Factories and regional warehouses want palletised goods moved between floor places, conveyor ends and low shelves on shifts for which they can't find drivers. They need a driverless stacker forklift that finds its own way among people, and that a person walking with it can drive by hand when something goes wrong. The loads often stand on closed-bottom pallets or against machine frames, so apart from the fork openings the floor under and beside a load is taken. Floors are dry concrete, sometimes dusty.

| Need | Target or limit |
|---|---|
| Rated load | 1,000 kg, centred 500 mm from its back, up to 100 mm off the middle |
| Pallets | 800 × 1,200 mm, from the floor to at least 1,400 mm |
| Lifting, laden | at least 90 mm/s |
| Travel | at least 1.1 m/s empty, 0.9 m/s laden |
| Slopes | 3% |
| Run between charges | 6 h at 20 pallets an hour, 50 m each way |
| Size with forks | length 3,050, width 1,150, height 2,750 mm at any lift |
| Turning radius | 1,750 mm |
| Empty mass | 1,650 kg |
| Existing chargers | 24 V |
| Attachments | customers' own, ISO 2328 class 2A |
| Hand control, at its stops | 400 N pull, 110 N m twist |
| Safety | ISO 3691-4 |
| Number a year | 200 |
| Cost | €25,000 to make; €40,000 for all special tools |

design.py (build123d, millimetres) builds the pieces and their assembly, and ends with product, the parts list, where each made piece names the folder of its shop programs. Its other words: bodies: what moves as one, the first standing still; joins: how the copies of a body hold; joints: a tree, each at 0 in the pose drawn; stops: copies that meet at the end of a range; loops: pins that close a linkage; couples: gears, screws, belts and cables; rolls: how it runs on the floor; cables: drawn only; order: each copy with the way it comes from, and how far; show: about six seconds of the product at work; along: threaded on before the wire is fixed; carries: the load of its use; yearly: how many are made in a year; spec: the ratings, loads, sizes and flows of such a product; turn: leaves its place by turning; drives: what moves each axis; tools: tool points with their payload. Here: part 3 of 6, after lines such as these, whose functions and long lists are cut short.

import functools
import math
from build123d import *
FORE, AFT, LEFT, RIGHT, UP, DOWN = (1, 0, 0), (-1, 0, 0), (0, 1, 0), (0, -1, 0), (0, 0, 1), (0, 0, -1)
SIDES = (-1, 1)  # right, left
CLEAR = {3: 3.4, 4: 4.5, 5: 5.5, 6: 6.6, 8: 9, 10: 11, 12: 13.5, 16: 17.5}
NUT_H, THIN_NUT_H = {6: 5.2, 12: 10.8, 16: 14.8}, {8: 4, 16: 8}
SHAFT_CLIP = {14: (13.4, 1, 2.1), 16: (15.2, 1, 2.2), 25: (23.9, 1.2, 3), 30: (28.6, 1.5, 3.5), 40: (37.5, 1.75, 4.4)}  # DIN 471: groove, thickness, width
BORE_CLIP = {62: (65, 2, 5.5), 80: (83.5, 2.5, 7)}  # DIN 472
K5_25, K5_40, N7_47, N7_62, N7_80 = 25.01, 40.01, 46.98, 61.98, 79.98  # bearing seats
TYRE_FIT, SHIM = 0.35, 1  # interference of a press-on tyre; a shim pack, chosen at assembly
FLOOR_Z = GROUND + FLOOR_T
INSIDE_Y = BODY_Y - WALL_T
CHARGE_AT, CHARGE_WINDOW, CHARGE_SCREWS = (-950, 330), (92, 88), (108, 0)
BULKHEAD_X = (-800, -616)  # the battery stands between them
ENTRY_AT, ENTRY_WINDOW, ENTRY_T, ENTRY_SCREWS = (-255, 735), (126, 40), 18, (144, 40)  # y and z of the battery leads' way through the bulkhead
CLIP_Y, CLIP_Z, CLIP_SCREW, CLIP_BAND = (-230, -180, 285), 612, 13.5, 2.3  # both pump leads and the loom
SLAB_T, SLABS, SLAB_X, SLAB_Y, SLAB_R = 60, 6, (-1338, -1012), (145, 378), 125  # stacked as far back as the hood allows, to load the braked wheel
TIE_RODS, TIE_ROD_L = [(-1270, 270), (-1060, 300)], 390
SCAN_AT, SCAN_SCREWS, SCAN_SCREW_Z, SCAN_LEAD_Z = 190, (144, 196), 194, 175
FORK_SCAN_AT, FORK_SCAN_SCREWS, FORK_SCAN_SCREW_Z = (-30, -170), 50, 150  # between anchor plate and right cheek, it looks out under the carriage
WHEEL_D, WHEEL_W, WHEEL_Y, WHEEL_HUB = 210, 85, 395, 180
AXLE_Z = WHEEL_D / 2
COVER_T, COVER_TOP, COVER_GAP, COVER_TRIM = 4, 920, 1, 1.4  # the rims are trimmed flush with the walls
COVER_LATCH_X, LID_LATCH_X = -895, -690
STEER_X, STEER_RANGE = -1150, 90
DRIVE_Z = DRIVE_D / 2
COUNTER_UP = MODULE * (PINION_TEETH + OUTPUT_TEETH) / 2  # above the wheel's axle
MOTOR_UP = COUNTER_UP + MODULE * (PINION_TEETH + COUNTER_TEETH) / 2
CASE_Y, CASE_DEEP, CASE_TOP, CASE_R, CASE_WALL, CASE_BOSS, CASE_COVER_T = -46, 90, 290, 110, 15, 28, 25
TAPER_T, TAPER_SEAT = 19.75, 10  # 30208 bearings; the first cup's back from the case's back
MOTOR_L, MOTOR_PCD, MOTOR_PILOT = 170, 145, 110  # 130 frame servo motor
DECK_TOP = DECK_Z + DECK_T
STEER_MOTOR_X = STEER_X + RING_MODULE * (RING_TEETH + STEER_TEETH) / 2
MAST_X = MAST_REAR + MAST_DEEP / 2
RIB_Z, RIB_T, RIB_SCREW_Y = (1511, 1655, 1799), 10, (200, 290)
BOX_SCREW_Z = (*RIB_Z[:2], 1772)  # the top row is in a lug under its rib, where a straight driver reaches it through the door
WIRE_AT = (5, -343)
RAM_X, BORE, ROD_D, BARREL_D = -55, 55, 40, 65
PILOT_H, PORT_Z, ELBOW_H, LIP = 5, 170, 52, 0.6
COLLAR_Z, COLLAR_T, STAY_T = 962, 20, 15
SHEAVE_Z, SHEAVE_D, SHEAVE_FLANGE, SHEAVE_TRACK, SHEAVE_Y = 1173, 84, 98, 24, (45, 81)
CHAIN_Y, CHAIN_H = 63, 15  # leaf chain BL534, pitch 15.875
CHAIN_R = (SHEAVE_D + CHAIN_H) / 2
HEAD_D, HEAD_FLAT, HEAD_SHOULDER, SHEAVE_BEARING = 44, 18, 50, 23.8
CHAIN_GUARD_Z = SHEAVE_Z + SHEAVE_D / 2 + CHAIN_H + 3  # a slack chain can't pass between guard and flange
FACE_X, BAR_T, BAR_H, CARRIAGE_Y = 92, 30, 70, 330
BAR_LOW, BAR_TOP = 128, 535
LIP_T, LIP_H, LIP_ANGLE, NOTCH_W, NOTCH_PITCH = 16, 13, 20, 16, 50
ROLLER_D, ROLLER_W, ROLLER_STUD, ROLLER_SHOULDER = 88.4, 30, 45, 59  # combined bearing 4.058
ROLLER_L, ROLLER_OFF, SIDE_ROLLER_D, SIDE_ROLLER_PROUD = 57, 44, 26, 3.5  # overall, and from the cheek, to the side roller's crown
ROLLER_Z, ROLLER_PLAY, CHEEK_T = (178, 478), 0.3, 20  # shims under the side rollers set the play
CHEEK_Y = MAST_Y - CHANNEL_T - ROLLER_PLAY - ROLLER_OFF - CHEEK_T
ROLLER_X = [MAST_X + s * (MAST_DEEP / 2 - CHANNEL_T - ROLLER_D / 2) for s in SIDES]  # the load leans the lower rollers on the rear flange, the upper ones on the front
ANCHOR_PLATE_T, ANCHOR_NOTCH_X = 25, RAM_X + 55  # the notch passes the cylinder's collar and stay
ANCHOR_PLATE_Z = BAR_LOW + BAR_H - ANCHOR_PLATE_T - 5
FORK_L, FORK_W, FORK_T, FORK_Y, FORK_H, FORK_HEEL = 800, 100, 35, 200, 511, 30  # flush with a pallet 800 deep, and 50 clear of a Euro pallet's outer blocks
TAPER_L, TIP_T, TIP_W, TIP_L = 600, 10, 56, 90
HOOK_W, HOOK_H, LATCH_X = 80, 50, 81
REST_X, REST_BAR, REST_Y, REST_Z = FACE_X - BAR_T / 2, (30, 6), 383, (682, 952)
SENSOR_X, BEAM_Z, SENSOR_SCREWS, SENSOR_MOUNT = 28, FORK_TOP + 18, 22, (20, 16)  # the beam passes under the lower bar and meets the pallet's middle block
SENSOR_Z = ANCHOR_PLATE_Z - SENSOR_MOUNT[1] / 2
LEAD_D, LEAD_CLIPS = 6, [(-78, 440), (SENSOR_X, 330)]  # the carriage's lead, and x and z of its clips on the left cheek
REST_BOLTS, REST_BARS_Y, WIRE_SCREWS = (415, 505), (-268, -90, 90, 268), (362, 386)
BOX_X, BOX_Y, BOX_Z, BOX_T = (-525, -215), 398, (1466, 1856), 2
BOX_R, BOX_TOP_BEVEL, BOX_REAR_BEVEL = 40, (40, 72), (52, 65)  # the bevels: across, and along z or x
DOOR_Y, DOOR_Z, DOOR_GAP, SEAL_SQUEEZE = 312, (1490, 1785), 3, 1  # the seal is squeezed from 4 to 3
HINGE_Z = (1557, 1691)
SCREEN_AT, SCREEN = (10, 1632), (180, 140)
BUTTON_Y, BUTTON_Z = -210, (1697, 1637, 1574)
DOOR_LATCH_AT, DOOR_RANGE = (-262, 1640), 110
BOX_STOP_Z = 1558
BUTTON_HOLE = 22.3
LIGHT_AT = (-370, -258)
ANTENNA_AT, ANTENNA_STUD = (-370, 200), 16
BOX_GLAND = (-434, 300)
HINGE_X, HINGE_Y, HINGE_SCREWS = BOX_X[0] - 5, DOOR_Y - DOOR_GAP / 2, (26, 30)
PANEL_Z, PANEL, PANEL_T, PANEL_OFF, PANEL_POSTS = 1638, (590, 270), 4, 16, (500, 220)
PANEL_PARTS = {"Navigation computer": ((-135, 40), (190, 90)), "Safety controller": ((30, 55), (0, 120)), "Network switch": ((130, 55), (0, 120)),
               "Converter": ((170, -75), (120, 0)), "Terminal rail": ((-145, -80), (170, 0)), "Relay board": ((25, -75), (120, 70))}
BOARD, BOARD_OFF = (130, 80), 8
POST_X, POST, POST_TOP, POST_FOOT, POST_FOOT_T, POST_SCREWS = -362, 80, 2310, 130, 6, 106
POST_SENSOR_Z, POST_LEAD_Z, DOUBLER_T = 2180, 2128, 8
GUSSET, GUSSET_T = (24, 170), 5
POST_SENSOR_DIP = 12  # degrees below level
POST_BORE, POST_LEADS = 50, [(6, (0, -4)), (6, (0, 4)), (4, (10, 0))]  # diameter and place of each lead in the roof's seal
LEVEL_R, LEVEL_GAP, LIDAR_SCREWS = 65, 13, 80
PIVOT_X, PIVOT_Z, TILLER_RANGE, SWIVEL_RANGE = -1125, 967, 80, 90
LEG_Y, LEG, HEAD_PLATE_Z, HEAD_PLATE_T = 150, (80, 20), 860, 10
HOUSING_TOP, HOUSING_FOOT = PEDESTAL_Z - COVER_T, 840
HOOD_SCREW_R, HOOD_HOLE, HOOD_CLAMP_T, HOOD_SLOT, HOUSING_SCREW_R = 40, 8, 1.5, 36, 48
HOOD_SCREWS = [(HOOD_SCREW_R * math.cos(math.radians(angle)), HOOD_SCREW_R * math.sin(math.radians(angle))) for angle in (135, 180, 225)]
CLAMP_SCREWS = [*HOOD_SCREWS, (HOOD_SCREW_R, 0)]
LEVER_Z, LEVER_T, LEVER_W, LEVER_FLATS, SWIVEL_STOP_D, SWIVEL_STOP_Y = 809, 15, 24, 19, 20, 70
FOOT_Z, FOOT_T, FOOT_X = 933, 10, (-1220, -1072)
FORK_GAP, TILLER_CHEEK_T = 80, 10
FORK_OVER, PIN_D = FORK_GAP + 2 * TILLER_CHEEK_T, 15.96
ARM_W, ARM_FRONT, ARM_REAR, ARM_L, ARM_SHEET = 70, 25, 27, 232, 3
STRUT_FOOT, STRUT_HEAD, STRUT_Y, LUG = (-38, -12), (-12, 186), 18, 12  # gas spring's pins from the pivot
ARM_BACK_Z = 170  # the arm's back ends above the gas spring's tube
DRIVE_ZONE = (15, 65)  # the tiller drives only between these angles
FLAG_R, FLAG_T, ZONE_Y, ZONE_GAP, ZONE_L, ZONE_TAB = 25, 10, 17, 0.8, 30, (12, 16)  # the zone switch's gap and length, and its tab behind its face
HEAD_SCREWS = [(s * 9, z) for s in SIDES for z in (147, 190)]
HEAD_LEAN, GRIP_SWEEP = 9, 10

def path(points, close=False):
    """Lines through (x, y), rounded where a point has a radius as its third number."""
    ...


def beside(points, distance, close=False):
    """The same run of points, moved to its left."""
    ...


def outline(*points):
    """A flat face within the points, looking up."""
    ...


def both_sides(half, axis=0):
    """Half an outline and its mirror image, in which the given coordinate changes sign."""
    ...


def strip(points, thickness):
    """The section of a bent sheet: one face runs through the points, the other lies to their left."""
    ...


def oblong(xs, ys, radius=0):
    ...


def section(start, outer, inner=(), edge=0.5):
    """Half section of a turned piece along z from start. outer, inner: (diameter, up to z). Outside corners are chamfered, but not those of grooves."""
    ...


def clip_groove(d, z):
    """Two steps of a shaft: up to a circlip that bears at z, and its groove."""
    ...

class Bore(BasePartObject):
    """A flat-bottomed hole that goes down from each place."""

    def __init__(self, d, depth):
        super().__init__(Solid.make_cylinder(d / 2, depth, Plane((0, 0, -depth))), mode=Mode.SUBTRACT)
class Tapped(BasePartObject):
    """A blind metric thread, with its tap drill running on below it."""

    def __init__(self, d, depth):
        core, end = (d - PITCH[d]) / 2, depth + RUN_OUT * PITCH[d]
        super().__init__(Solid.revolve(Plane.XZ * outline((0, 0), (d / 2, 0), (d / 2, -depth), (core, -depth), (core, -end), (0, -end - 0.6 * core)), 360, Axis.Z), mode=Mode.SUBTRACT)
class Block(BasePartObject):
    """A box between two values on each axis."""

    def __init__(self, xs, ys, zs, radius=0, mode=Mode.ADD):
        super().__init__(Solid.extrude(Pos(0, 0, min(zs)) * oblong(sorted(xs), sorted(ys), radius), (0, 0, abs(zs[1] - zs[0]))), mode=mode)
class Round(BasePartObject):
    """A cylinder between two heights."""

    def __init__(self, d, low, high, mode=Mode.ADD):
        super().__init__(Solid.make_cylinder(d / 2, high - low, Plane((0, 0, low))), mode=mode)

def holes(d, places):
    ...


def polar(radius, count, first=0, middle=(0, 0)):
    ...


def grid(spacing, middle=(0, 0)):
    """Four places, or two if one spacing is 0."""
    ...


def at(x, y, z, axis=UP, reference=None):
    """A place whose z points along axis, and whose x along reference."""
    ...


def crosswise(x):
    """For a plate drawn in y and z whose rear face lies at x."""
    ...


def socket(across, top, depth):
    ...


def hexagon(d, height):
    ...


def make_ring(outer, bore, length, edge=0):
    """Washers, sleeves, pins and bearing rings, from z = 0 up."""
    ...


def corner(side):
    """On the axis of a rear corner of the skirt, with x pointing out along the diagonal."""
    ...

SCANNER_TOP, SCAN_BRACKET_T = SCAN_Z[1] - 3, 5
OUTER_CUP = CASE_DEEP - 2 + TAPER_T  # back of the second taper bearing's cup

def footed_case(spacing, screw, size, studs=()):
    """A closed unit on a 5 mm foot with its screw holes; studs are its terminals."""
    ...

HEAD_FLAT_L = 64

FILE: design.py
def make_crosshead():
    """Along z, with x up."""
    clip = HEAD_SHOULDER + SHEAVE_BEARING
    groove, thickness, _ = SHAFT_CLIP[30]
    with BuildPart() as head:
        revolve(section(-clip - 5, [(30, -clip - thickness - 0.1), (groove, -clip), (30, -HEAD_SHOULDER), (38, 7 - HEAD_SHOULDER), (HEAD_D, HEAD_SHOULDER - 7), (38, HEAD_SHOULDER), *clip_groove(30, clip), (30, clip + 5)]), Axis.Z)
        for s in SIDES:
            Block((s * HEAD_FLAT, s * HEAD_D), (-HEAD_D, HEAD_D), (-HEAD_FLAT_L / 2, HEAD_FLAT_L / 2), mode=Mode.SUBTRACT)
        with Locations(at(-HEAD_FLAT, 0, 0, AFT)):
            Bore(20, 11)
            Bore(CLEAR[10], HEAD_D)
    return head.part


def make_chain_wheel():
    """Drawn from the truck's centre line outward; the chain's track is hardened."""
    inner, outer = SHEAVE_Y
    clip = HEAD_SHOULDER + SHEAVE_BEARING
    groove, thickness, _ = BORE_CLIP[62]
    with BuildPart() as wheel:
        revolve(section(inner, [(SHEAVE_FLANGE, CHAIN_Y - SHEAVE_TRACK / 2), (SHEAVE_D, CHAIN_Y + SHEAVE_TRACK / 2), (SHEAVE_FLANGE, outer)], [(55, HEAD_SHOULDER), (N7_62, clip), (groove, clip + thickness + 0.15), (N7_62, outer)], 0.8), Axis.Z)
    return wheel.part


def make_chain_guard():
    high = CHAIN_GUARD_Z - SHEAVE_Z - HEAD_FLAT
    with BuildPart() as guard:
        extrude(Plane.YZ * strip(both_sides([(-SHEAVE_Y[1], high), (0.1 - HEAD_FLAT_L / 2, high, 3), (0.1 - HEAD_FLAT_L / 2, 0, 6)]), 3), 30, both=True)
        Round(CLEAR[10], 0, 3, Mode.SUBTRACT)
    return guard.part


TAKE_UP = 25  # free thread at each end of a chain: together 4% of its length, and it is renewed at 3% of wear
ANCHOR_OUT, ANCHOR_H, ANCHOR_WASHER = THIN_NUT_H[16] + TAKE_UP, 55, 3  # the head's underside above the plate, and its height
ANCHOR_L, ADJUSTER_L, SPLIT_PIN_UP = 110, 150, 6  # the studs on the carriage and on the collar, and the cross hole above their ends


def make_chain_anchor(length):
    """Stud M16 below z = 0, the slotted head above it, with the chain's first links on its pin."""
    with BuildPart() as anchor:
        Round(16, -length, 0)
        with Locations(at(8, 0, SPLIT_PIN_UP - length, FORE)):
            Bore(4, 16)
        Block((-10, 10), (-12, 12), (0, 42), 2)
        with Locations(at(0, 0, 31, LEFT)):
            Round(7, -14, 14)
        Block((-CHAIN_H / 2, CHAIN_H / 2), (-10, 10), (42, ANCHOR_H))
    return anchor.part


def make_hose_elbow():
    """Stud M18 x 1.5 with the hose-burst valve in it; the hose leaves along x."""
    with BuildPart() as elbow:
        Round(18, -12, 0)
        Round(23, 0, 14)
        Block((-11, 11), (-11, 11), (14, ELBOW_H), 3)
        with Locations(at(0, 0, 40, FORE)):
            Round(22, 0, 36)
            Round(8, 0, 36, Mode.SUBTRACT)
        Round(8, -12, 44, Mode.SUBTRACT)
        Round(10, 43, ELBOW_H, Mode.SUBTRACT)  # gauge port M10 x 1
    return elbow.part


def make_pressure_sensor():
    with BuildPart() as sensor:
        hexagon(12, 8)
        revolve(section(-8, [(10, 0), (17, 42), (12, 56)]), Axis.Z)
    return sensor.part


# ---------------------------------------------------------------- carriage, forks and backrest

NOTCHES = [k * NOTCH_PITCH for k in range(-6, 7)]
BAR_REAR = FACE_X - BAR_T


def lip_flank(top, depth):
    """x and z of the lip's sloping back, or of a hook's, at its top and further down."""
    return [(-top, 0), (-top - depth * math.tan(math.radians(LIP_ANGLE)), -depth)]


def fork_bar(notches, width, upper):
    """Along y, with its lip on top at z = 0 and its front face on x = 0."""
    with BuildPart() as bar:
        Block((-BAR_T, 0), (-CARRIAGE_Y, CARRIAGE_Y), (-BAR_H, 0))
        extrude(Plane.XZ * outline(*lip_flank(LIP_T, LIP_H), (-BAR_T, -LIP_H), (-BAR_T, 0)), CARRIAGE_Y, both=True, mode=Mode.SUBTRACT)
        with Locations(*[(0, y) for y in notches]):
            Block((-BAR_T, 0), (-width / 2, width / 2), (-LIP_H, 0), mode=Mode.SUBTRACT)
        if upper:
            with Locations(*[at(REST_X - FACE_X, s * CARRIAGE_Y, REST_BOLTS[1] - BAR_TOP, (0, s, 0)) for s in SIDES]):
                Tapped(10, 18)
        else:
            with Locations(at(0, 0, BAR_LOW - SENSOR_Z, FORE)):
                CounterSinkHole(CLEAR[6] / 2, 6.72, BAR_T, 90)
    return bar.part


def make_upper_bar():
    return fork_bar(NOTCHES, NOTCH_W, upper=True)


def make_lower_bar():
    return fork_bar([0], HOOK_W + 10, upper=False)  # the forks are unhooked through its gap


def make_carriage_post():
    with BuildPart() as post:
        Block((-BAR_T / 2, BAR_T / 2), (-10, 10), (BAR_LOW + BAR_H, BAR_TOP - BAR_H))
        with Locations(at(0, 10, REST_BOLTS[0], LEFT)):
            Bore(10, 20)
    return post.part


def make_carriage_cheek():
    low, high = ROLLER_Z
    with BuildPart() as cheek:
        with BuildSketch():
            add(outline((BAR_REAR, BAR_LOW + LIP_H + 4), (BAR_REAR, BAR_TOP - LIP_H - 4), (MAST_X - 42, BAR_TOP - LIP_H - 4, 35), (MAST_X - 42, low - 38, 35), (0, low - 38)))
            holes(ROLLER_STUD, list(zip(ROLLER_X, ROLLER_Z)))
            holes(5, [(x + CLIP_SCREW, z) for x, z in LEAD_CLIPS])
        extrude(amount=CHEEK_T)
    return cheek.part


def make_combined_roller():
    """Weld-in stud, main roller, and the cap with the side roller; the cheek's face is z = 0. Roller and cap come off while the stud is welded."""
    face = ROLLER_OFF - SIDE_ROLLER_PROUD
    back, seat = face - ROLLER_W, face - 5
    with BuildPart() as stud:
        revolve(section(ROLLER_OFF - ROLLER_L, [(ROLLER_STUD - 0.04, 0), (ROLLER_SHOULDER, back - 0.1), (50, seat)]), Axis.Z)
        Round(36, ROLLER_OFF - SIDE_ROLLER_D - 1, seat, Mode.SUBTRACT)
    with BuildPart() as ring:
        revolve(section(back, [(ROLLER_D, face)], [(50.1, seat - 0.1), (ROLLER_SHOULDER + 1, face)], 1.5), Axis.Z)
    with BuildPart() as cap:  # its two screws aren't drawn
        revolve(section(ROLLER_OFF - SIDE_ROLLER_D - 0.5, [(36, seat), (ROLLER_SHOULDER, face)]), Axis.Z)
        with Locations(at(0, 0, ROLLER_OFF - SIDE_ROLLER_D / 2, FORE)):
            Round(SIDE_ROLLER_D, -9, 9)
    return stud.part, ring.part, cap.part


def make_anchor_plate():
    chain = RAM_X + CHAIN_R
    with BuildPart() as plate:
        with BuildSketch():
            add(outline(*both_sides([(BAR_REAR, 125), (chain - 22, CHAIN_Y + 25, 15), (chain - 22, 44, 4), (ANCHOR_NOTCH_X, 44, 10)], axis=1)))
            holes(CLEAR[16], [(chain, s * CHAIN_Y) for s in SIDES])
        extrude(amount=ANCHOR_PLATE_T)
    return plate.part


FORK_TIP = both_sides([(FORK_L - TIP_L - 60, FORK_W / 2), (FORK_L - TIP_L, FORK_W / 2, 200), (FORK_L, TIP_W / 2, 18)], axis=1)


def make_fork():
    """The origin is where the blade's top and the shank's face would meet."""
    with BuildPart() as fork:
        extrude(Plane.XZ * strip([(FORK_L, 0), (0, 0, FORK_HEEL), (0, FORK_H)], FORK_T), FORK_W / 2, both=True)
        extrude(Plane.XZ * outline((FORK_L - TAPER_L, -FORK_T), (FORK_L, -FORK_T), (FORK_L, -TIP_T)), FORK_W / 2, both=True, mode=Mode.SUBTRACT)
        extrude(outline((-FORK_T, -FORK_W / 2), (-FORK_T, FORK_W / 2), *FORK_TIP[1:-1]), FORK_H, both=True, mode=Mode.INTERSECT)
    return fork.part


HOOK_GRIP, HOOK_BEVEL = LIP_T + 1, 9  # the fork swings 5 degrees on the lip, which takes its lower hook out through the gap
HOOK_BEVEL_H = HOOK_BEVEL / math.tan(math.radians(30))


def hook(height, latch):
    """Its throat's floor is z = 0 and the shank's back x = 0; the nose reaches down behind the lip."""
    with BuildPart() as block:
        Block((-BAR_T, 0), (-HOOK_W / 2, HOOK_W / 2), (1 - LIP_H, height))
        extrude(Plane.XZ * outline(*lip_flank(HOOK_GRIP, LIP_H), (0, -LIP_H), (0, 0)), HOOK_W / 2, both=True, mode=Mode.SUBTRACT)
        if latch:
            extrude(Plane.XZ * outline((-BAR_T, height - HOOK_BEVEL_H), (-BAR_T, height), (HOOK_BEVEL - BAR_T, height)), HOOK_W / 2, both=True, mode=Mode.SUBTRACT)
            with Locations((LATCH_X - FACE_X, 0, height)):
                Bore(10.5, height)
                Tapped(16, 24)
    return block.part


def make_upper_hook():
    return hook(HOOK_H, latch=True)


def make_lower_hook():
    return hook(15, latch=False)


def make_fork_latch():
    with BuildPart() as latch:
        revolve(section(-HOOK_H - 11, [(10, -22), (16, 0), (19, 8), (10, 16), (21, 26)]), Axis.Z)
    return latch.part


REST_FOOT = (CARRIAGE_Y + REST_BAR[1], 592)  # where the hoop leaves each leg
REST_HOOP = both_sides([REST_FOOT, (REST_Y, REST_Z[0] - 8, 30), (REST_Y, REST_Z[1], 90)])
REST_HOOP = [(math.copysign(REST_FOOT[0] + 2.7, p[0]), p[1]) if p[1] == REST_FOOT[1] else p for p in REST_HOOP]


def make_backrest_hoop():
    with BuildPart() as hoop:
        extrude(strip(beside(REST_HOOP, -REST_BAR[1] / 2), REST_BAR[1]), REST_BAR[0] / 2, both=True)
    return hoop.part


def flat_bar(low, high, drilled=()):
    """30 x 6, standing along z with its broad faces across y."""
    with BuildPart() as bar:
        Block((-REST_BAR[0] / 2, REST_BAR[0] / 2), (-REST_BAR[1] / 2, REST_BAR[1] / 2), (low, high))
        for d, z in drilled:
            with Locations(at(0, REST_BAR[1] / 2, z, LEFT)):
                Bore(d, REST_BAR[1])
    return bar.part


def make_backrest_leg():
    return flat_bar(WIRE_SCREWS[0] - 14, REST_Z[0] + 2, [(CLEAR[10], z) for z in REST_BOLTS] + [(4, z) for z in WIRE_SCREWS])


def make_backrest_rail():
    return flat_bar(REST_BAR[1] / 2 - REST_Y, REST_Y - REST_BAR[1] / 2)


def make_backrest_bar():
    return flat_bar(REST_Z[0] + 2 + REST_BAR[1], REST_Z[1] - REST_BAR[1] / 2)


WIRE_EYE_Z = 445


def make_wire_bracket():
    with BuildPart() as bracket:
        with BuildSketch():
            add(outline((REST_X + 13, WIRE_SCREWS[0] - 12, 4), (REST_X + 13, WIRE_SCREWS[1] + 12, 4), (52, WIRE_SCREWS[1] + 12, 6), (52, WIRE_EYE_Z + 12, 6), (WIRE_AT[0] - 10, WIRE_EYE_Z + 12, 6),
                        (WIRE_AT[0] - 10, WIRE_EYE_Z - 12, 6), (30, WIRE_EYE_Z - 12, 6), (30, WIRE_SCREWS[0] - 12, 6)))
            holes(CLEAR[4], [(REST_X, z) for z in WIRE_SCREWS])
            holes(5, [(WIRE_AT[0], WIRE_EYE_Z)])
        extrude(amount=4)
    return bracket.part


def make_sensor_mount():
    """It is screwed to the lower bar's back, and lies against the anchor plate's underside."""
    wide, high = SENSOR_MOUNT
    with BuildPart() as mount:
        Block((SENSOR_X - 22, BAR_REAR), (-wide / 2, wide / 2), (-high / 2, high / 2))
        with Locations(at(BAR_REAR, 0, 0, FORE)):
            Tapped(6, 13)
        with Locations(*[at(x, wide / 2, z, LEFT) for x, z in grid((SENSOR_SCREWS, 0), (SENSOR_X, 0))]):
            Bore(4, wide)
    return mount.part


def make_pallet_sensor():
    """It looks along x from behind the lower bar and tells that a pallet is against the shanks; its side lies on z = 0, and y points down."""
    drop = SENSOR_Z - BEAM_Z
    with BuildPart() as sensor:
        Block((-22, 22), (-7, drop + 10), (0, 20), 3)
        with Locations(at(22, drop, 10, FORE)):
            Round(12, 0, 3)
        with Locations(*grid((SENSOR_SCREWS, 0))):
            Round(CLEAR[4], 0, 20, Mode.SUBTRACT)
    return sensor.part


# ---------------------------------------------------------------- control box

# The panels meet along their inner edges, which leaves a groove outside for the weld.
IN_X, IN_Y, IN_Z = (BOX_X[0] + BOX_T, BOX_X[1] - BOX_T), BOX_Y - BOX_T, (BOX_Z[0] + BOX_T, BOX_Z[1] - BOX_T)
ROOF_Y, REAR_Y = IN_Y - BOX_TOP_BEVEL[0], IN_Y - BOX_REAR_BEVEL[0]
EAVES_Z, CORNER_X = IN_Z[1] - BOX_TOP_BEVEL[1], IN_X[0] + BOX_REAR_BEVEL[1]
SEAM, CREASE = 0.05, 58.5  # root gap; angle round the roof's bend at which the two bevels meet


def roof_edge(angle):
    """A point on the edge of the roof's bend, from 0 at the rear to 90 on top."""
    dx, dz = BOX_R * (1 - math.cos(math.radians(angle))), BOX_R * (1 - math.sin(math.radians(angle)))
    return Vector(IN_X[0] + dx, min(REAR_Y + dx * BOX_REAR_BEVEL[0] / BOX_REAR_BEVEL[1], ROOF_Y + dz * BOX_TOP_BEVEL[0] / BOX_TOP_BEVEL[1]), IN_Z[1] - dz)


def hinge_screws(side):
    """On the frame's leaves, or with side -1 on the door's."""
    return [spot for z in HINGE_Z for spot in grid((0, HINGE_SCREWS[1]), (HINGE_Y + side * HINGE_SCREWS[0] / 2, z))]

def make_box_front():
    """Front wall and floor in one."""
    with BuildPart() as front:
        extrude(Plane.XZ * strip([(IN_X[1], IN_Z[1]), (IN_X[1], IN_Z[0], 2), (IN_X[0], IN_Z[0])], BOX_T), IN_Y, both=True)
        for s in SIDES:
            extrude(crosswise(IN_X[1]) * outline((s * IN_Y, EAVES_Z), (s * IN_Y, IN_Z[1]), (s * ROOF_Y, IN_Z[1])), BOX_T, mode=Mode.SUBTRACT)
            extrude(Pos(0, 0, BOX_Z[0]) * outline((CORNER_X, s * IN_Y), (IN_X[0], s * IN_Y), (IN_X[0], s * REAR_Y)), BOX_T, mode=Mode.SUBTRACT)
        with Locations(*[at(BOX_X[1], s * y, z, FORE) for s in SIDES for y in RIB_SCREW_Y for z in BOX_SCREW_Z]):
            Bore(10, BOX_T)  # 2 mm of float all round, under thick washers
        with Locations(*[at(BOX_X[1], y, z, FORE) for y, z in grid(PANEL_POSTS, (0, PANEL_Z))]):
            Bore(7.1, BOX_T)
        with Locations((*BOX_GLAND, IN_Z[0])):
            Bore(32.5, BOX_T)
    return front.part


def make_box_roof():
    """Roof and rear wall in one, with the door's opening."""
    stations = [(Vector(IN_X[0], REAR_Y, IN_Z[0] - 1), 0), *[(roof_edge(a), a) for a in (0, 15, 30, 45, CREASE, 74, 90)], (Vector(IN_X[1] + 1, ROOF_Y, IN_Z[1]), 90)]
    with BuildPart() as roof:
        extrude(Plane.XZ * strip([(IN_X[0], IN_Z[0]), (IN_X[0], IN_Z[1], BOX_R), (IN_X[1], IN_Z[1])], BOX_T), IN_Y, both=True)
        for s in SIDES:
            frames = [Plane((p.X, 0, p.Z), x_dir=LEFT, z_dir=(math.sin(math.radians(a)), 0, math.cos(math.radians(a)))) * path([(s * (p.Y - SEAM), -5), (s * 420, -5), (s * 420, 5), (s * (p.Y - SEAM), 5)], close=True) for p, a in stations]
            add(Solid.make_loft(frames, ruled=True), mode=Mode.SUBTRACT)
        extrude(crosswise(BOX_X[0]) * oblong((-DOOR_Y, DOOR_Y), DOOR_Z, 5), BOX_T, mode=Mode.SUBTRACT)
        with Locations(*[at(BOX_X[0], y, z, AFT) for y, z in hinge_screws(1)]):
            Bore(CLEAR[4], BOX_T)
        with Locations((POST_X, 0, BOX_Z[1])):
            Bore(POST_BORE, BOX_T)
            with Locations(*grid((POST_SCREWS, POST_SCREWS))):
                Bore(CLEAR[8], BOX_T)
        with Locations((*LIGHT_AT, BOX_Z[1])):
            Bore(BUTTON_HOLE, BOX_T)
        with Locations((*ANTENNA_AT, BOX_Z[1])):
            Bore(ANTENNA_STUD + 0.3, BOX_T)
    return roof.part


def box_stop_at(side):
    return at((IN_X[0] + CORNER_X) / 2, side * (IN_Y + REAR_Y) / 2, BOX_STOP_Z, tuple(Vector(-BOX_REAR_BEVEL[0], side * BOX_REAR_BEVEL[1]).normalized())) * Pos(0, 0, BOX_T)


def make_left_box_side():
    """A side panel with the top and the rear bevel bent off it."""
    short, front, corner_ = 4, IN_X[1], Vector(CORNER_X, IN_Y, EAVES_Z)
    up, back = Vector(0, -BOX_TOP_BEVEL[0], BOX_TOP_BEVEL[1]).normalized(), Vector(-BOX_REAR_BEVEL[1], -BOX_REAR_BEVEL[0]).normalized()
    top_start, rear_start = corner_ + up * short, corner_ + back * short
    top = [Vector(front, top_start.Y, top_start.Z), top_start + Vector(short, 0), roof_edge(CREASE) + Vector(SEAM, 0), roof_edge(74), roof_edge(90), Vector(front, ROOF_Y, IN_Z[1])]
    rear = [Vector(rear_start.X, rear_start.Y, IN_Z[0]), rear_start - Vector(0, 0, short), roof_edge(CREASE - 1), *[roof_edge(a) for a in (45, 30, 15, 0)], Vector(IN_X[0], REAR_Y, IN_Z[0])]
    with BuildPart() as side:
        extrude(at(0, BOX_Y, 0, RIGHT) * oblong((CORNER_X + short, front), (IN_Z[0], EAVES_Z - short)), BOX_T)
        extrude(crosswise(CORNER_X + short) * strip([(top_start.Y, top_start.Z), (IN_Y, EAVES_Z, 2), (IN_Y, EAVES_Z - short)], BOX_T), front - CORNER_X - short)
        extrude(Pos(0, 0, IN_Z[0]) * strip([(rear_start.X, rear_start.Y), (CORNER_X, IN_Y, 2), (CORNER_X + short, IN_Y)], BOX_T), EAVES_Z - short - IN_Z[0])
        for points, out in ((top, Vector(0, up.Z, -up.Y)), (rear, Vector(back.Y, -back.X))):
            extrude(Face(Wire.make_polygon(points)), BOX_T, dir=out)
        with Locations(box_stop_at(1)):
            Bore(BUTTON_HOLE, BOX_T)
    return side.part


def make_right_box_side():
    with BuildPart() as side:
        add(mirror(make_left_box_side(), Plane.XZ, mode=Mode.PRIVATE))
    return side.part


def make_roof_doubler():
    with BuildPart() as plate:
        with BuildSketch():
            RectangleRounded(220, 300, 10)
            Circle(POST_BORE / 2, mode=Mode.SUBTRACT)
            holes(8, grid((POST_SCREWS, POST_SCREWS)))
        extrude(amount=DOUBLER_T)
    return plate.part


DOOR_HALF = DOOR_Y - DOOR_GAP


def make_box_door():
    """Drawn in y and z from its outer face inward, with a stiffening flange above and below."""
    low, high = DOOR_Z[0] + DOOR_GAP, DOOR_Z[1] - DOOR_GAP
    with BuildPart() as door:
        extrude(Plane.YZ * strip([(low, 16), (low, 0, 4), (high, 0, 4), (high, 16)], BOX_T), DOOR_HALF, both=True)
        with BuildSketch():
            with Locations(SCREEN_AT):
                Rectangle(SCREEN[0] - 15.6, SCREEN[1] - 15.6)
            with Locations(*[(BUTTON_Y, z) for z in BUTTON_Z], DOOR_LATCH_AT):
                Circle(BUTTON_HOLE / 2)
            with Locations(*hinge_screws(-1)):
                Circle(CLEAR[4] / 2)
        extrude(amount=BOX_T, mode=Mode.SUBTRACT)
    return door.part


def make_door_seal():
    """A sponge frame that lines the opening and is bonded behind its rim; drawn like the door, and as it stands free."""
    border = lambda grow: oblong((-DOOR_Y - grow, DOOR_Y + grow), (DOOR_Z[0] - grow, DOOR_Z[1] + grow), 5 + grow)
    with BuildPart() as seal:
        extrude(border(0), BOX_T)
        extrude(Pos(0, 0, BOX_T) * border(6), 6)
        extrude(border(-DOOR_GAP - SEAL_SQUEEZE), BOX_T + 6, mode=Mode.SUBTRACT)
        with Locations((0, sum(HINGE_Z) / 2)):
            Block((-BOX_Y, BOX_Y), (-43, 60), (BOX_T, BOX_T + 6), mode=Mode.SUBTRACT)  # room for the door stops and the latch
    return seal.part


def make_door_hinge():
    """Its pin is z; the frame's leaf lies on +y, the door's on -y, both against x = 5."""
    with BuildPart() as fixed:
        for zs in ((-24, -12), (12, 24)):
            Round(9.6, *zs)
            Block((2, 4.8), (0, 6), zs)
        Round(5, -12, 12)
        Block((2, 5), (5.2, 20), (-24, 24))
        Block((2, 5), (5, 14), (-9, 9), mode=Mode.SUBTRACT)
        for z in SIDES:
            with Locations(at(2, HINGE_SCREWS[0] / 2, z * HINGE_SCREWS[1] / 2, AFT)):
                Bore(CLEAR[4], 3)
    with BuildPart() as moving:
        Round(9.6, -11.9, 11.9)
        Block((2, 4.8), (-6, 0), (-11.9, 11.9))
        with Locations(Rot(0, 0, DOOR_RANGE)):
            Block((2, 5), (2, 12), (-8, 8))  # meets the box when the door is open
        Round(5.1, -12, 12, Mode.SUBTRACT)
        Block((2, 5), (-20, -5.2), (-24, 24))
        for z in SIDES:
            with Locations(at(2, -HINGE_SCREWS[0] / 2, z * HINGE_SCREWS[1] / 2, AFT)):
                Bore(CLEAR[4], 3)
    return fixed.part, moving.part


def make_door_stop():
    with BuildPart() as stop:
        Block((-9.5, 9.5), (-42, 42), (0, BOX_T), 3)
    return stop.part


def make_latch_cam():
    """On the end of the handle's stem; its finger reaches along x behind the door's frame."""
    reach = DOOR_Y + DOOR_LATCH_AT[0] + 7
    with BuildPart() as cam:
        Block((-10, reach), (-9, 9), (-19, -16))
        extrude(Plane.YZ.offset(reach - 8) * outline(*both_sides([(9, -16), (9, -2 * BOX_T - 3), (2, -2 * BOX_T)])), 8)  # its ramps draw the door into the seal
    return cam.part


def make_screen():
    """Bezel with the body behind it, the glass, and the clamping frame that draws it against the door."""
    wide, high = SCREEN[0] / 2, SCREEN[1] / 2
    with BuildPart() as bezel:
        Block((-wide, wide), (-high, high), (0, 6), 4)
        Block((8 - wide, wide - 8), (8 - high, high - 8), (-36, 0), 3)
        Block((-68, 68), (-44, 44), (3, 6), mode=Mode.SUBTRACT)
    with BuildPart() as glass:
        Block((-68, 68), (-44, 44), (3, 5))
    with BuildPart() as clamp:
        Block((-wide, wide), (-high, high), (-BOX_T - 8, -BOX_T), 4)
        Block((8 - wide, wide - 8), (8 - high, high - 8), (-36, 0), 3, Mode.SUBTRACT)
    return bezel.part, glass.part, clamp.part


def make_operator(kind):
    """The part of a 22 mm panel device that goes in from the front: a stop mushroom, a push button or a key switch."""
    with BuildPart() as head:
        Round(22, -16, 0)
        if kind == "stop":
            revolve(Plane.XZ * outline((0, 0), (14.75, 0), (14.75, 11), (10, 12), (10, 20), (20, 27, 1), (20, 39, 8), (0, 39)), Axis.Z)
        else:
            revolve(section(0, [(29.5, 11), (23, 15)], edge=1), Axis.Z)
        if kind == "key":
            extrude(Plane.YZ * outline((-4, 15), (4, 15), (12, 24, 4), (12, 40, 8), (-12, 40, 8), (-12, 24, 4)), 1.2, both=True)
    return head.part


def make_contact_block():
    """Ring nut and contacts, screwed on from behind the panel."""
    with BuildPart() as block:
        Round(29, -16, 0)
        Block((-15, 15), (-19, 19), (-44, -16), 2)
        Bore(22, 16)
    return block.part


def make_panel_plate():
    with BuildPart() as plate:
        with BuildSketch():
            RectangleRounded(*PANEL, 6)
            holes(CLEAR[5], grid(PANEL_POSTS))
            holes(4, panel_screws(*PANEL_CASES))
            holes(3, panel_screws("Relay board"))
        extrude(amount=PANEL_T)
    return plate.part


PANEL_CASES = {"Navigation computer": (176, 120, 60), "Safety controller": (90, 104, 100), "Network switch": (46, 104, 80), "Converter": (106, 66, 42), "Terminal rail": (156, 50, 44)}
PANEL_FACE = at(BOX_X[1] - PANEL_OFF - PANEL_T, 0, PANEL_Z, AFT)


def panel_screws(*names):
    return [spot for name in names for spot in grid(*PANEL_PARTS[name][::-1])]


def make_panel_part(name):
    wide, high, deep = PANEL_CASES[name]
    with BuildPart() as unit:
        add(footed_case(PANEL_PARTS[name][1], 4, PANEL_CASES[name]))
        with Locations(*[(x, 0) for x in range(12 - wide // 2, wide // 2 - 10, 12)]):  # cooling slots, or the gaps between terminals
            Block((-1.5, 1.5), (10 - high / 2, high / 2 - 10), (deep - 6, deep), mode=Mode.SUBTRACT)
    return unit.part


def make_relay_board():
    with BuildPart() as board:
        with BuildSketch():
            Rectangle(*BOARD)
            holes(3.2, grid(PANEL_PARTS["Relay board"][1]))
        extrude(amount=1.6)
    return board.part


def make_board_standoff():
    with BuildPart() as standoff:
        with BuildSketch():
            RegularPolygon(2.75, 6, major_radius=False)
            Circle(1.5, mode=Mode.SUBTRACT)
        extrude(amount=BOARD_OFF)
        Round(5, 0, 1.5)
        Round(3, -6, 0)
    return standoff.part


GLAND_DROP = 22


def make_loom_gland():
    """An elbow; the loom leaves along x."""
    with BuildPart() as gland:
        revolve(section(-12, [(32, 0), (40, 6), (32, GLAND_DROP)]), Axis.Z)
        with Locations((0, 0, GLAND_DROP)):
            Sphere(15.9)
        with Locations(at(0, 0, GLAND_DROP, FORE)):
            Round(31, 0, 30)
        Round(22, -12, 10, Mode.SUBTRACT)
    return gland.part


LIGHT_TIERS = (152, 213, 274, 334)  # tops of the buzzer and of the three lamps, above the roof


def make_stack_light():
    """Foot with the buzzer, a lamp tier, and the top tier with its cap."""
    with BuildPart() as foot:
        revolve(Plane.XZ * outline((6, -16), (11, -16), (11, 0), (25, 0), (25, 6), (11, 20), (11, 36), (21, 40), (22, 44), (22, LIGHT_TIERS[0]), (0, LIGHT_TIERS[0]), (0, 30), (6, 30)), Axis.Z)
        with PolarLocations(22, 12):
            Block((-1, 1), (-1.5, 1.5), (112, 138), mode=Mode.SUBTRACT)  # the buzzer's slots
    return foot.part, make_ring(45, 0, LIGHT_TIERS[1] - LIGHT_TIERS[0], 2), make_ring(45, 0, LIGHT_TIERS[3] - LIGHT_TIERS[2], 3)


def make_antenna():
    """A flat dome with a sealing foot; its coaxial lead runs down through the stud."""
    with BuildPart() as antenna:
        revolve(Plane.XZ * outline((3, -12), (ANTENNA_STUD / 2, -12), (ANTENNA_STUD / 2, 0), (27, 0), (26, 15, 8), (0, 15), (0, 0), (3, 0)), Axis.Z)
    return antenna.part


# ---------------------------------------------------------------- lidar post

POST_Z = BOX_Z[1] + POST_FOOT_T
POST_HOLES = (2065, 2148, 2200)


def make_lidar_post():
    with BuildPart() as post:
        Block((-POST / 2, POST / 2), (-POST / 2, POST / 2), (POST_Z, POST_TOP), 6)
        Block((3 - POST / 2, POST / 2 - 3), (3 - POST / 2, POST / 2 - 3), (POST_Z, POST_TOP), 3, Mode.SUBTRACT)
        with Locations(at(POST / 2, 0, POST_LEAD_Z, FORE)):
            Bore(22, 3)
        with Locations(*[at(POST / 2, y, z, FORE) for y, z in grid((44, 0), (0, POST_SENSOR_Z))]):
            Bore(3, 3)
        with Locations(*[at(-POST / 2, 0, z, AFT) for z in POST_HOLES]):
            Bore(9, 3)
    return post.part


def make_post_plug():
    with BuildPart() as plug:
        revolve(section(-6, [(10, -3), (9, 0), (12, 1.5)], edge=0.4), Axis.Z)
    return plug.part


def make_roof_seal():
    """A slit rubber plug that closes the post's foot round its leads."""
    with BuildPart() as seal:
        revolve(section(-3, [(POST_BORE + 8, 0), (POST_BORE, DOUBLER_T + BOX_T + POST_FOOT_T), (POST_BORE + 3, DOUBLER_T + BOX_T + POST_FOOT_T + 3)], edge=0), Axis.Z)
        for d, spot in POST_LEADS:
            with Locations(spot):
                Round(d, -3, 20, Mode.SUBTRACT)
    return seal.part


def make_post_foot():
    with BuildPart() as foot:
        with BuildSketch():
            RectangleRounded(POST_FOOT, POST_FOOT, 10)
            Circle(POST_BORE / 2, mode=Mode.SUBTRACT)
            holes(CLEAR[8], grid((POST_SCREWS, POST_SCREWS)))
        extrude(amount=POST_FOOT_T)
    return foot.part


def make_post_gusset():
    wide, high = GUSSET
    with BuildPart() as gusset:
        extrude(outline((5, 0), (wide, 0), (wide, 5), (4, high), (0, high), (0, 5)), GUSSET_T)
    return gusset.part


LEVEL_SCREWS = polar(LEVEL_R, 3, 60)


def make_post_cap():
    with BuildPart() as cap:
        with BuildSketch():
            Circle(LEVEL_R + 11)
            holes(CLEAR[6], LEVEL_SCREWS)
        extrude(amount=6)
    return cap.part


def make_lidar_plate():
    with BuildPart() as plate:
        with BuildSketch():
            Circle(87)
            holes(CLEAR[6], LEVEL_SCREWS)
            holes(CLEAR[5], polar(LIDAR_SCREWS / 2, 4, 45))
        extrude(amount=5)
    return plate.part


def make_lidar():
    """Base with its two plugs, neck, window and cap."""
    with BuildPart() as base:
        Block((-50, 56), (-48, 48), (0, 34), 30)
        with Locations(*[at(50, s * 14, 20, FORE) for s in SIDES]):
            Round(16, 0, 40)
        with Locations(*[at(x, y, 0, DOWN) for x, y in polar(LIDAR_SCREWS / 2, 4, 45)]):
            Bore(5, 10)
    with BuildPart() as neck:
        revolve(Plane.XZ * outline((0, 34), (47, 34), (45, 46, 4), (36, 49), (0, 49)), Axis.Z)
    with BuildPart() as window:
        revolve(Plane.XZ * outline((0, 49), (35, 49), (34, 99), (0, 99)), Axis.Z)
    with BuildPart() as cap:
        revolve(Plane.XZ * outline((0, 99), (39, 99), (39, 104, 2), (0, 105)), Axis.Z)
    return base.part, neck.part, window.part, cap.part


def make_post_sensor():
    """It looks ahead over the top tie; at the fork tips it sees from 1.3 m up to above the lidar. The post's face is z = 0, y is up."""
    with BuildPart() as sensor:
        Block((-28, 28), (-32, 32), (0, 3), 3)
        extrude(Plane.YZ * outline((30, 3), (-30, 3), (-8, 42)), 17, both=True)
        with Locations(Rot(POST_SENSOR_DIP, 0, 0)):
            Round(26, 10, 47)
        with Locations(*grid((44, 0))):
            Round(CLEAR[3], 0, 3, Mode.SUBTRACT)
    return sensor.part


# ---------------------------------------------------------------- tiller

LEG_SCREWS = grid((50, 2 * LEG_Y), (STEER_X, 0))


def make_tiller_leg():
    with BuildPart() as leg:
        Block((-LEG[0] / 2, LEG[0] / 2), (-LEG[1] / 2, LEG[1] / 2), (DECK_TOP, HEAD_PLATE_Z))
        with Locations(*[(x, 0, HEAD_PLATE_Z) for x, _ in grid((50, 0))]):
            Tapped(10, 18)
    return leg.part


def make_head_plate():
    with BuildPart() as plate:
        with BuildSketch():
            add(outline(*both_sides([(-1092, 168, 10), (-1190, 168, 6), (-1190, 110, 10), (-1218, 50, 10)], axis=1)))
            holes(74.5, [(STEER_X, 0)])
            holes(CLEAR[8], polar(HOUSING_SCREW_R, 4, 45, (STEER_X, 0)))
            holes(CLEAR[10], LEG_SCREWS)
        extrude(amount=HEAD_PLATE_T)
    return plate.part


SWIVEL_STOPS = [((LEVER_W + SWIVEL_STOP_D) / 2, s * SWIVEL_STOP_Y) for s in SIDES]
READER_SCREWS = grid((0, 22), (29, 0))


def make_swivel_housing():
    seat = HEAD_PLATE_Z + HEAD_PLATE_T
    with BuildPart() as housing:
        revolve(section(HOUSING_FOOT, [(74, seat), (112, HOUSING_TOP)], [(N7_47, HOUSING_FOOT + 12), (41, HOUSING_TOP - 12), (N7_47, HOUSING_TOP)], 0.8), Axis.Z)
        with Locations(*[(x, y, HOUSING_TOP) for x, y in CLAMP_SCREWS]):
            Tapped(5, 14)
        with Locations(*[at(x, y, seat, DOWN) for x, y in polar(HOUSING_SCREW_R, 4, 45)]):
            Tapped(8, 17)
        with Locations(*[at(x, y, HOUSING_FOOT, DOWN) for x, y in READER_SCREWS]):
            Tapped(3, 8)
    return housing.part


def make_swivel_shaft():
    groove, thickness, _ = SHAFT_CLIP[25]
    steps = [step for z in (LEVER_Z, HOUSING_FOOT) for step in ((K5_25, z - thickness - 0.1), (groove, z))]
    with BuildPart() as shaft:
        revolve(section(LEVER_Z - 5, [*steps, (K5_25, HOUSING_TOP), (31.5, FOOT_Z), (24.8, FOOT_Z + FOOT_T - 2)], [(12, FOOT_Z + FOOT_T - 2)]), Axis.Z)
        for s in SIDES:
            Block((-15, 15), (s * LEVER_FLATS / 2, s * 15), (LEVER_Z - 5, LEVER_Z + LEVER_T + 0.3), mode=Mode.SUBTRACT)
    return shaft.part


def make_swivel_lever():
    with BuildPart() as lever:
        with BuildSketch() as flats:
            Circle(25.3 / 2)
            Rectangle(30, LEVER_FLATS + 0.3, mode=Mode.INTERSECT)
        with BuildSketch() as plan:
            Circle(24)
            add(oblong((-SWIVEL_STOP_Y - 15, 0), (-LEVER_W / 2, LEVER_W / 2), 5))
            add(flats.sketch, mode=Mode.SUBTRACT)
        extrude(plan.sketch, LEVER_T)
    return lever.part


def make_swivel_stop():
    return make_ring(SWIVEL_STOP_D, 0, HEAD_PLATE_Z - LEVER_Z + 1)


def make_angle_reader():
    with BuildPart() as reader:
        Block((21.5, 37), (-15, 15), (-14, 0), 2)
        with Locations(*READER_SCREWS):
            Bore(CLEAR[3], 14)
    return reader.part


def swung(point, angle):
    """A point of the tiller arm, from the pivot, with the arm pulled back by angle."""
    c, s = math.cos(math.radians(angle)), math.sin(math.radians(angle))
    return point[0] * c - point[1] * s, point[0] * s + point[1] * c


TILLER_STOPS = [(12, (ARM_FRONT + 6, 37)), (10, swung((-ARM_REAR - 5, 76), TILLER_RANGE))]  # diameter and place


def make_upright_stop():
    return make_ring(TILLER_STOPS[0][0], 0, FORK_OVER)


def make_low_stop():
    return make_ring(TILLER_STOPS[1][0], 0, FORK_OVER)


def make_tiller_pin():
    half, (groove, thickness, _) = FORK_OVER / 2 + SHIM, SHAFT_CLIP[16]
    with BuildPart() as pin:
        revolve(section(-half - 3.5, [(PIN_D, -half - thickness - 0.1), (groove, -half), (PIN_D, half), (groove, half + thickness + 0.1), (PIN_D, half + 3.5)]), Axis.Z)
    return pin.part


def make_tiller_foot():
    with BuildPart() as foot:
        with BuildSketch():
            add(oblong(FOOT_X, (-FORK_GAP / 2, FORK_GAP / 2)))
            holes(25.2, [(STEER_X, 0)])
            holes(13, [(STEER_X + x, y) for x, y in HOOD_SCREWS])  # the hood's screws pass through
        extrude(amount=FOOT_T)
    return foot.part


def make_tiller_cheek():
    """Drawn about the pivot."""
    rear, front, low = FOOT_X[0] - PIVOT_X, FOOT_X[1] - PIVOT_X, FOOT_Z - PIVOT_Z
    with BuildPart() as cheek:
        with BuildSketch():
            add(outline((rear, low), (front, low), (front, 58, 46), (-22, 58, 50), (-60, 6, 60), (rear, -7, 8)))
            holes(16, [(0, 0)])
            for d, spot in TILLER_STOPS:
                holes(d + 0.2, [spot])
            holes(14, [STRUT_FOOT])  # lets the driver reach the gas spring's screw
        extrude(amount=TILLER_CHEEK_T)
    return cheek.part


def make_tiller_nose():
    front, low = FOOT_X[1] - PIVOT_X - 3, FOOT_Z + FOOT_T - PIVOT_Z
    with BuildPart() as nose:
        extrude(strip([(front, low), (front, 30, 38), (ARM_FRONT + 6, 50)], 2), FORK_GAP / 2, both=True)
    return nose.part


def make_strut_lug():
    with BuildPart() as lug:
        Block((-8, 8), (-LUG, 8), (0, LUG))
        Round(6, 0, LUG, Mode.SUBTRACT)
    return lug.part


def make_zone_flag():
    """It stands at half the zone switch's range while the tiller drives; at both stops it has left the switch's face, and is twice its range away."""
    with BuildPart() as flag:
        revolve(Rot(0, 0, 180 - DRIVE_ZONE[1]) * (Plane.XZ * oblong((13, FLAG_R), (0, FLAG_T))), Axis.Z, DRIVE_ZONE[1] - DRIVE_ZONE[0])
    return flag.part


def make_zone_switch():
    """A shielded barrel M8 x 1 that senses only before its face, which is z = 0."""
    return make_ring(8, 0, ZONE_L, 0.3)


def make_zone_tab():
    """Drawn about the zone switch, which stands at the height of the pivot."""
    with BuildPart() as tab:
        with BuildSketch():
            add(outline(*both_sides([(8, FOOT_Z + FOOT_T - PIVOT_Z), (8, 9, 4)])))
            Circle(8.3 / 2, mode=Mode.SUBTRACT)
        extrude(amount=ZONE_TAB[1] - ZONE_TAB[0])
    return tab.part


def make_tiller_arm():
    """A channel that is open to the rear, drawn about the pivot; between the cheeks its heel tapers, and swings clear of the foot."""
    half = ARM_W / 2
    flank = outline((ARM_FRONT, 0), (ARM_FRONT, ARM_L), (-ARM_REAR, ARM_L), (-ARM_REAR - 9, 130, 30), (-ARM_REAR, 100), (-ARM_REAR, 40, 20), (-17, -20, 16), (ARM_FRONT - 7, -20, 16), (ARM_FRONT - 7, 0))
    with BuildPart() as arm:
        extrude(Pos(0, 0, -20) * strip(both_sides([(-40, -half), (ARM_FRONT, -half, 2 * ARM_SHEET)], axis=1), ARM_SHEET), ARM_L + 20)
        extrude(Plane.XZ * flank, half, both=True, mode=Mode.INTERSECT)
        with Locations(at(0, half, 0, LEFT)):
            Bore(26.3, ARM_W)
        with Locations(at(STRUT_HEAD[0], -half, STRUT_HEAD[1], RIGHT)):
            Bore(14, ARM_SHEET)  # lets the driver reach the gas spring's screw
        with Locations(*[at(ARM_FRONT, y, z, FORE) for y, z in HEAD_SCREWS]):
            Bore(CLEAR[6], ARM_SHEET)
    return arm.part


def make_tiller_arm_back():
    with BuildPart() as back:
        Block((ARM_SHEET - ARM_W / 2, ARM_W / 2 - ARM_SHEET), (ARM_BACK_Z, ARM_L), (0, ARM_SHEET))
    return back.part


HUB_L = FORK_GAP - 2.4


def make_tiller_hub():
    with BuildPart() as hub:
        revolve(section(-HUB_L / 2, [(26, HUB_L / 2)], [(18, HUB_L / 2)]), Axis.Z)
    return hub.part


def make_flanged_bush():
    with BuildPart() as bush:
        revolve(section(-16, [(18, 0), (24, 1)], [(16.04, 1)], 0), Axis.Z)
    return bush.part


STRUT_L, STRUT_SHUT = math.dist(STRUT_FOOT, STRUT_HEAD), 145


def make_gas_spring():
    """Tube and rod along x, as far out as they stand with the tiller upright. It hangs rod down, so that its oil brakes the tiller before the upright stop."""
    with BuildPart() as tube:
        Round(16, -5, 5)
        Block((0, 20), (-6, 6), (-5, 5))
        with Locations(at(20, 0, 0, FORE)):
            Round(18, 0, 102)
            Round(8.1, 6, 102, Mode.SUBTRACT)
        Round(8.1, -5, 5, Mode.SUBTRACT)
    with BuildPart() as rod:
        with Locations((STRUT_L, 0)):
            Round(16, -5, 5)
            Block((-20, 0), (-6, 6), (-5, 5))
            with Locations(at(-20, 0, 0, AFT)):
                Round(8, 0, 97)
            Round(8.1, -5, 5, Mode.SUBTRACT)
    return tube.part, rod.part


def make_shoulder_screw():
    """ISO 7379, shoulder 8 x 12, thread M6; the shoulder seats on z = 0."""
    with BuildPart() as screw:
        revolve(section(-11, [(6, -2.6), (4.58, 0), (8, 10), (7.52, 12), (13, 17.5)], edge=0.3), Axis.Z)
        socket(4, 17.5, 3.3)
    return screw.part


# up the head: height, middle, depth, width, corner radius
HEAD_ROWS = [(0, 0, 56, 76, 10), (45, -4, 76, 84, 16), (120, -7, 88, 92, 22), (185, -4, 86, 92, 24), (232, 0, 66, 84, 24)]
THUMB_AT, PADDLE_LEAN, PADDLE_ARC = (-4, 46, 188), 30, 100
PAD_X, PAD_Y, HORN_Z = -28, 30, (170, 198)  # the recess in the head's back, for the horn button and the belly button above it
HEAD_TILT = Pos(-1, 0, 6) * Rot(0, -HEAD_LEAN, 0)


def swept(side):
    """Each wing and its grip turn back about the housing's flank."""
    return Pos(0, side * THUMB_AT[1]) * Rot(0, 0, side * GRIP_SWEEP) * Pos(0, -side * THUMB_AT[1])


def head_loft(rows):
    return Solid.make_loft([Pos(x, 0, z) * oblong((-deep / 2, deep / 2), (-wide / 2, wide / 2), radius).outer_wire() for z, x, deep, wide, radius in rows])


def make_tiller_head():
    """Housing with its wings, loop grips and the tongue that the arm is screwed to; drawn from the arm's top."""
    grip = [(126, 38), (178, 88, 50), (192, 150, 30), (128, 176, 80), (THUMB_AT[1] + 12, 180)]
    wings = []
    for s in SIDES:
        with BuildPart() as wing:
            extrude(Plane.YZ.offset(-30) * outline(*[(s * p[0], *p[1:]) for p in ((6, 8, 12), (138, 26, 16), (152, 62, 14), (6, 150, 12))]), 46)
            fillet(wing.edges().group_by(Axis.X)[0] + wing.edges().group_by(Axis.X)[-1], 11)
        wings.append(swept(s) * wing.part)
    with BuildPart() as shell:
        add(head_loft(HEAD_ROWS))
        for s, wing in zip(SIDES, wings):
            add(wing)
            rail = swept(s) * (Plane.YZ.offset(-10) * path([(s * p[0], *p[1:]) for p in grip]))
            sweep(Plane(rail @ 0, z_dir=rail % 0) * Face(Wire.make_circle(14)), rail)
            with Locations(at(THUMB_AT[0], s * THUMB_AT[1], THUMB_AT[2], (0, s, 0))):
                Round(60, -8, 0)
                Round(70, 0, 19, Mode.SUBTRACT)
        Block((32, 45), (-31, 31), (130, 176), 3, Mode.SUBTRACT)
        Block((-60, PAD_X), (-PAD_Y - 0.5, PAD_Y + 0.5), (HORN_Z[0] - 0.5, HEAD_ROWS[-1][0] + 1), mode=Mode.SUBTRACT)
    with BuildPart() as head:
        add(HEAD_TILT * shell.part)
        Block((-ARM_REAR, ARM_FRONT), (-ARM_W / 2, ARM_W / 2), (0, 14), 6)
        Block((ARM_FRONT - 17, ARM_FRONT - ARM_SHEET), (-26, 26), (HEAD_SCREWS[0][1] - ARM_L - 12, 0), 3)
        with Locations(*[at(ARM_FRONT - ARM_SHEET, y, z - ARM_L, FORE) for y, z in HEAD_SCREWS]):
            Bore(6, 14)
    return head.part


def make_belly_button():
    """A cap on the head's top that runs on down its back."""
    low, top = HORN_Z[1] + 4, HEAD_ROWS[-1][0]
    with BuildPart() as button:
        extrude(Plane.XZ * outline((PAD_X, low), (-52, low, 5), (-51, 236, 25), (-22, 255, 40), (14, 256, 12), (20, top), (PAD_X, top)), PAD_Y, both=True)
        add(head_loft([HEAD_ROWS[-1], (246, -1, 58, 76, 22), (254, -2, 38, 56, 16)]))
    return button.part


def make_horn_button():
    with BuildPart() as button:
        Block((-52, PAD_X), (-PAD_Y, PAD_Y), HORN_Z)
        fillet(button.faces().sort_by(Axis.X)[0].edges(), 4)
    return button.part


def make_thumb_throttle():
    """A disc with a paddle on its +x side, which flares out over the grip."""
    with BuildPart() as throttle:
        revolve(Plane.XZ * outline((0, 0), (34, 0), (33, 12, 5), (18, 19), (0, 19)), Axis.Z)
        revolve(Rot(0, 0, -PADDLE_ARC / 2) * (Plane.XZ * outline((19, 6), (30, 6), (39, 36, 2), (32, 38, 2))), Axis.Z, PADDLE_ARC)
    return throttle.part


def make_tiller_display():
    with BuildPart() as display:
        Block((32, 39), (-31, 31), (130, 176), 3)
    return display.part


def make_tiller_buttons():
    with BuildPart() as buttons:
        Block((-22, 22), (-14, 14), (0, 2), 5)
        with Locations((-11, 0), (11, 0)):
            Block((-8, 8), (-12, 12), (2, 6), 4)
    return buttons.part


# ---------------------------------------------------------------- places that several pieces share

CASE = at(STEER_X, CASE_Y, DRIVE_Z, RIGHT, UP)
COUNTER, MOTOR = CASE * Pos(COUNTER_UP, 0), CASE * Pos(MOTOR_UP, 0)
BRAKE = MOTOR * at(0, 0, -MOTOR_L, DOWN)
TAPERS = [CASE * Pos(0, 0, TAPER_SEAT), CASE * at(0, 0, OUTER_CUP, DOWN)]
COUNTER_SEATS = [COUNTER * Pos(0, 0, z) for z in (CASE_BOSS - 15, CASE_DEEP)]
STEER_MOTOR = Pos(STEER_MOTOR_X, 0, DECK_TOP)
WHEELS = [at(0, s * WHEEL_Y, AXLE_Z, (0, s, 0)) for s in SIDES]
RODS = [(x, s * y) for s in SIDES for x, y in TIE_RODS]
SLAB_TOP = FLOOR_Z + SLABS * SLAB_T
CHARGE = at(CHARGE_AT[0], INSIDE_Y, CHARGE_AT[1], LEFT)
HANDLES = [Pos(COVER_LATCH_X, 0, COVER_TOP), Pos(LID_LATCH_X, 0, COVER_TOP)]
SHEAVES = [at(RAM_X, 0, SHEAVE_Z, (0, s, 0)) for s in SIDES]
ROLLERS = [at(x, s * (CHEEK_Y + CHEEK_T), z, (0, s, 0)) for s in SIDES for x, z in zip(ROLLER_X, ROLLER_Z)]
ANCHORS = [(x, s * CHAIN_Y, z, t) for x, z, t in ((RAM_X - CHAIN_R, COLLAR_Z, COLLAR_T), (RAM_X + CHAIN_R, ANCHOR_PLATE_Z, ANCHOR_PLATE_T)) for s in SIDES]
ANCHOR_HEADS = [Pos(x, y, z + t + ANCHOR_OUT) for x, y, z, t in ANCHORS]
SCANNERS = [*[corner(s) * Pos(SCAN_AT, 0, SCANNER_TOP) for s in SIDES], Pos(*FORK_SCAN_AT, SCANNER_TOP)]
ENTRY = at(BULKHEAD_X[0], *ENTRY_AT, AFT)
ANTENNA = Pos(*ANTENNA_AT, BOX_Z[1])
ELBOW = at(RAM_X, BARREL_D / 2 + 0.5, PORT_Z, LEFT, (-1, 0, 1))
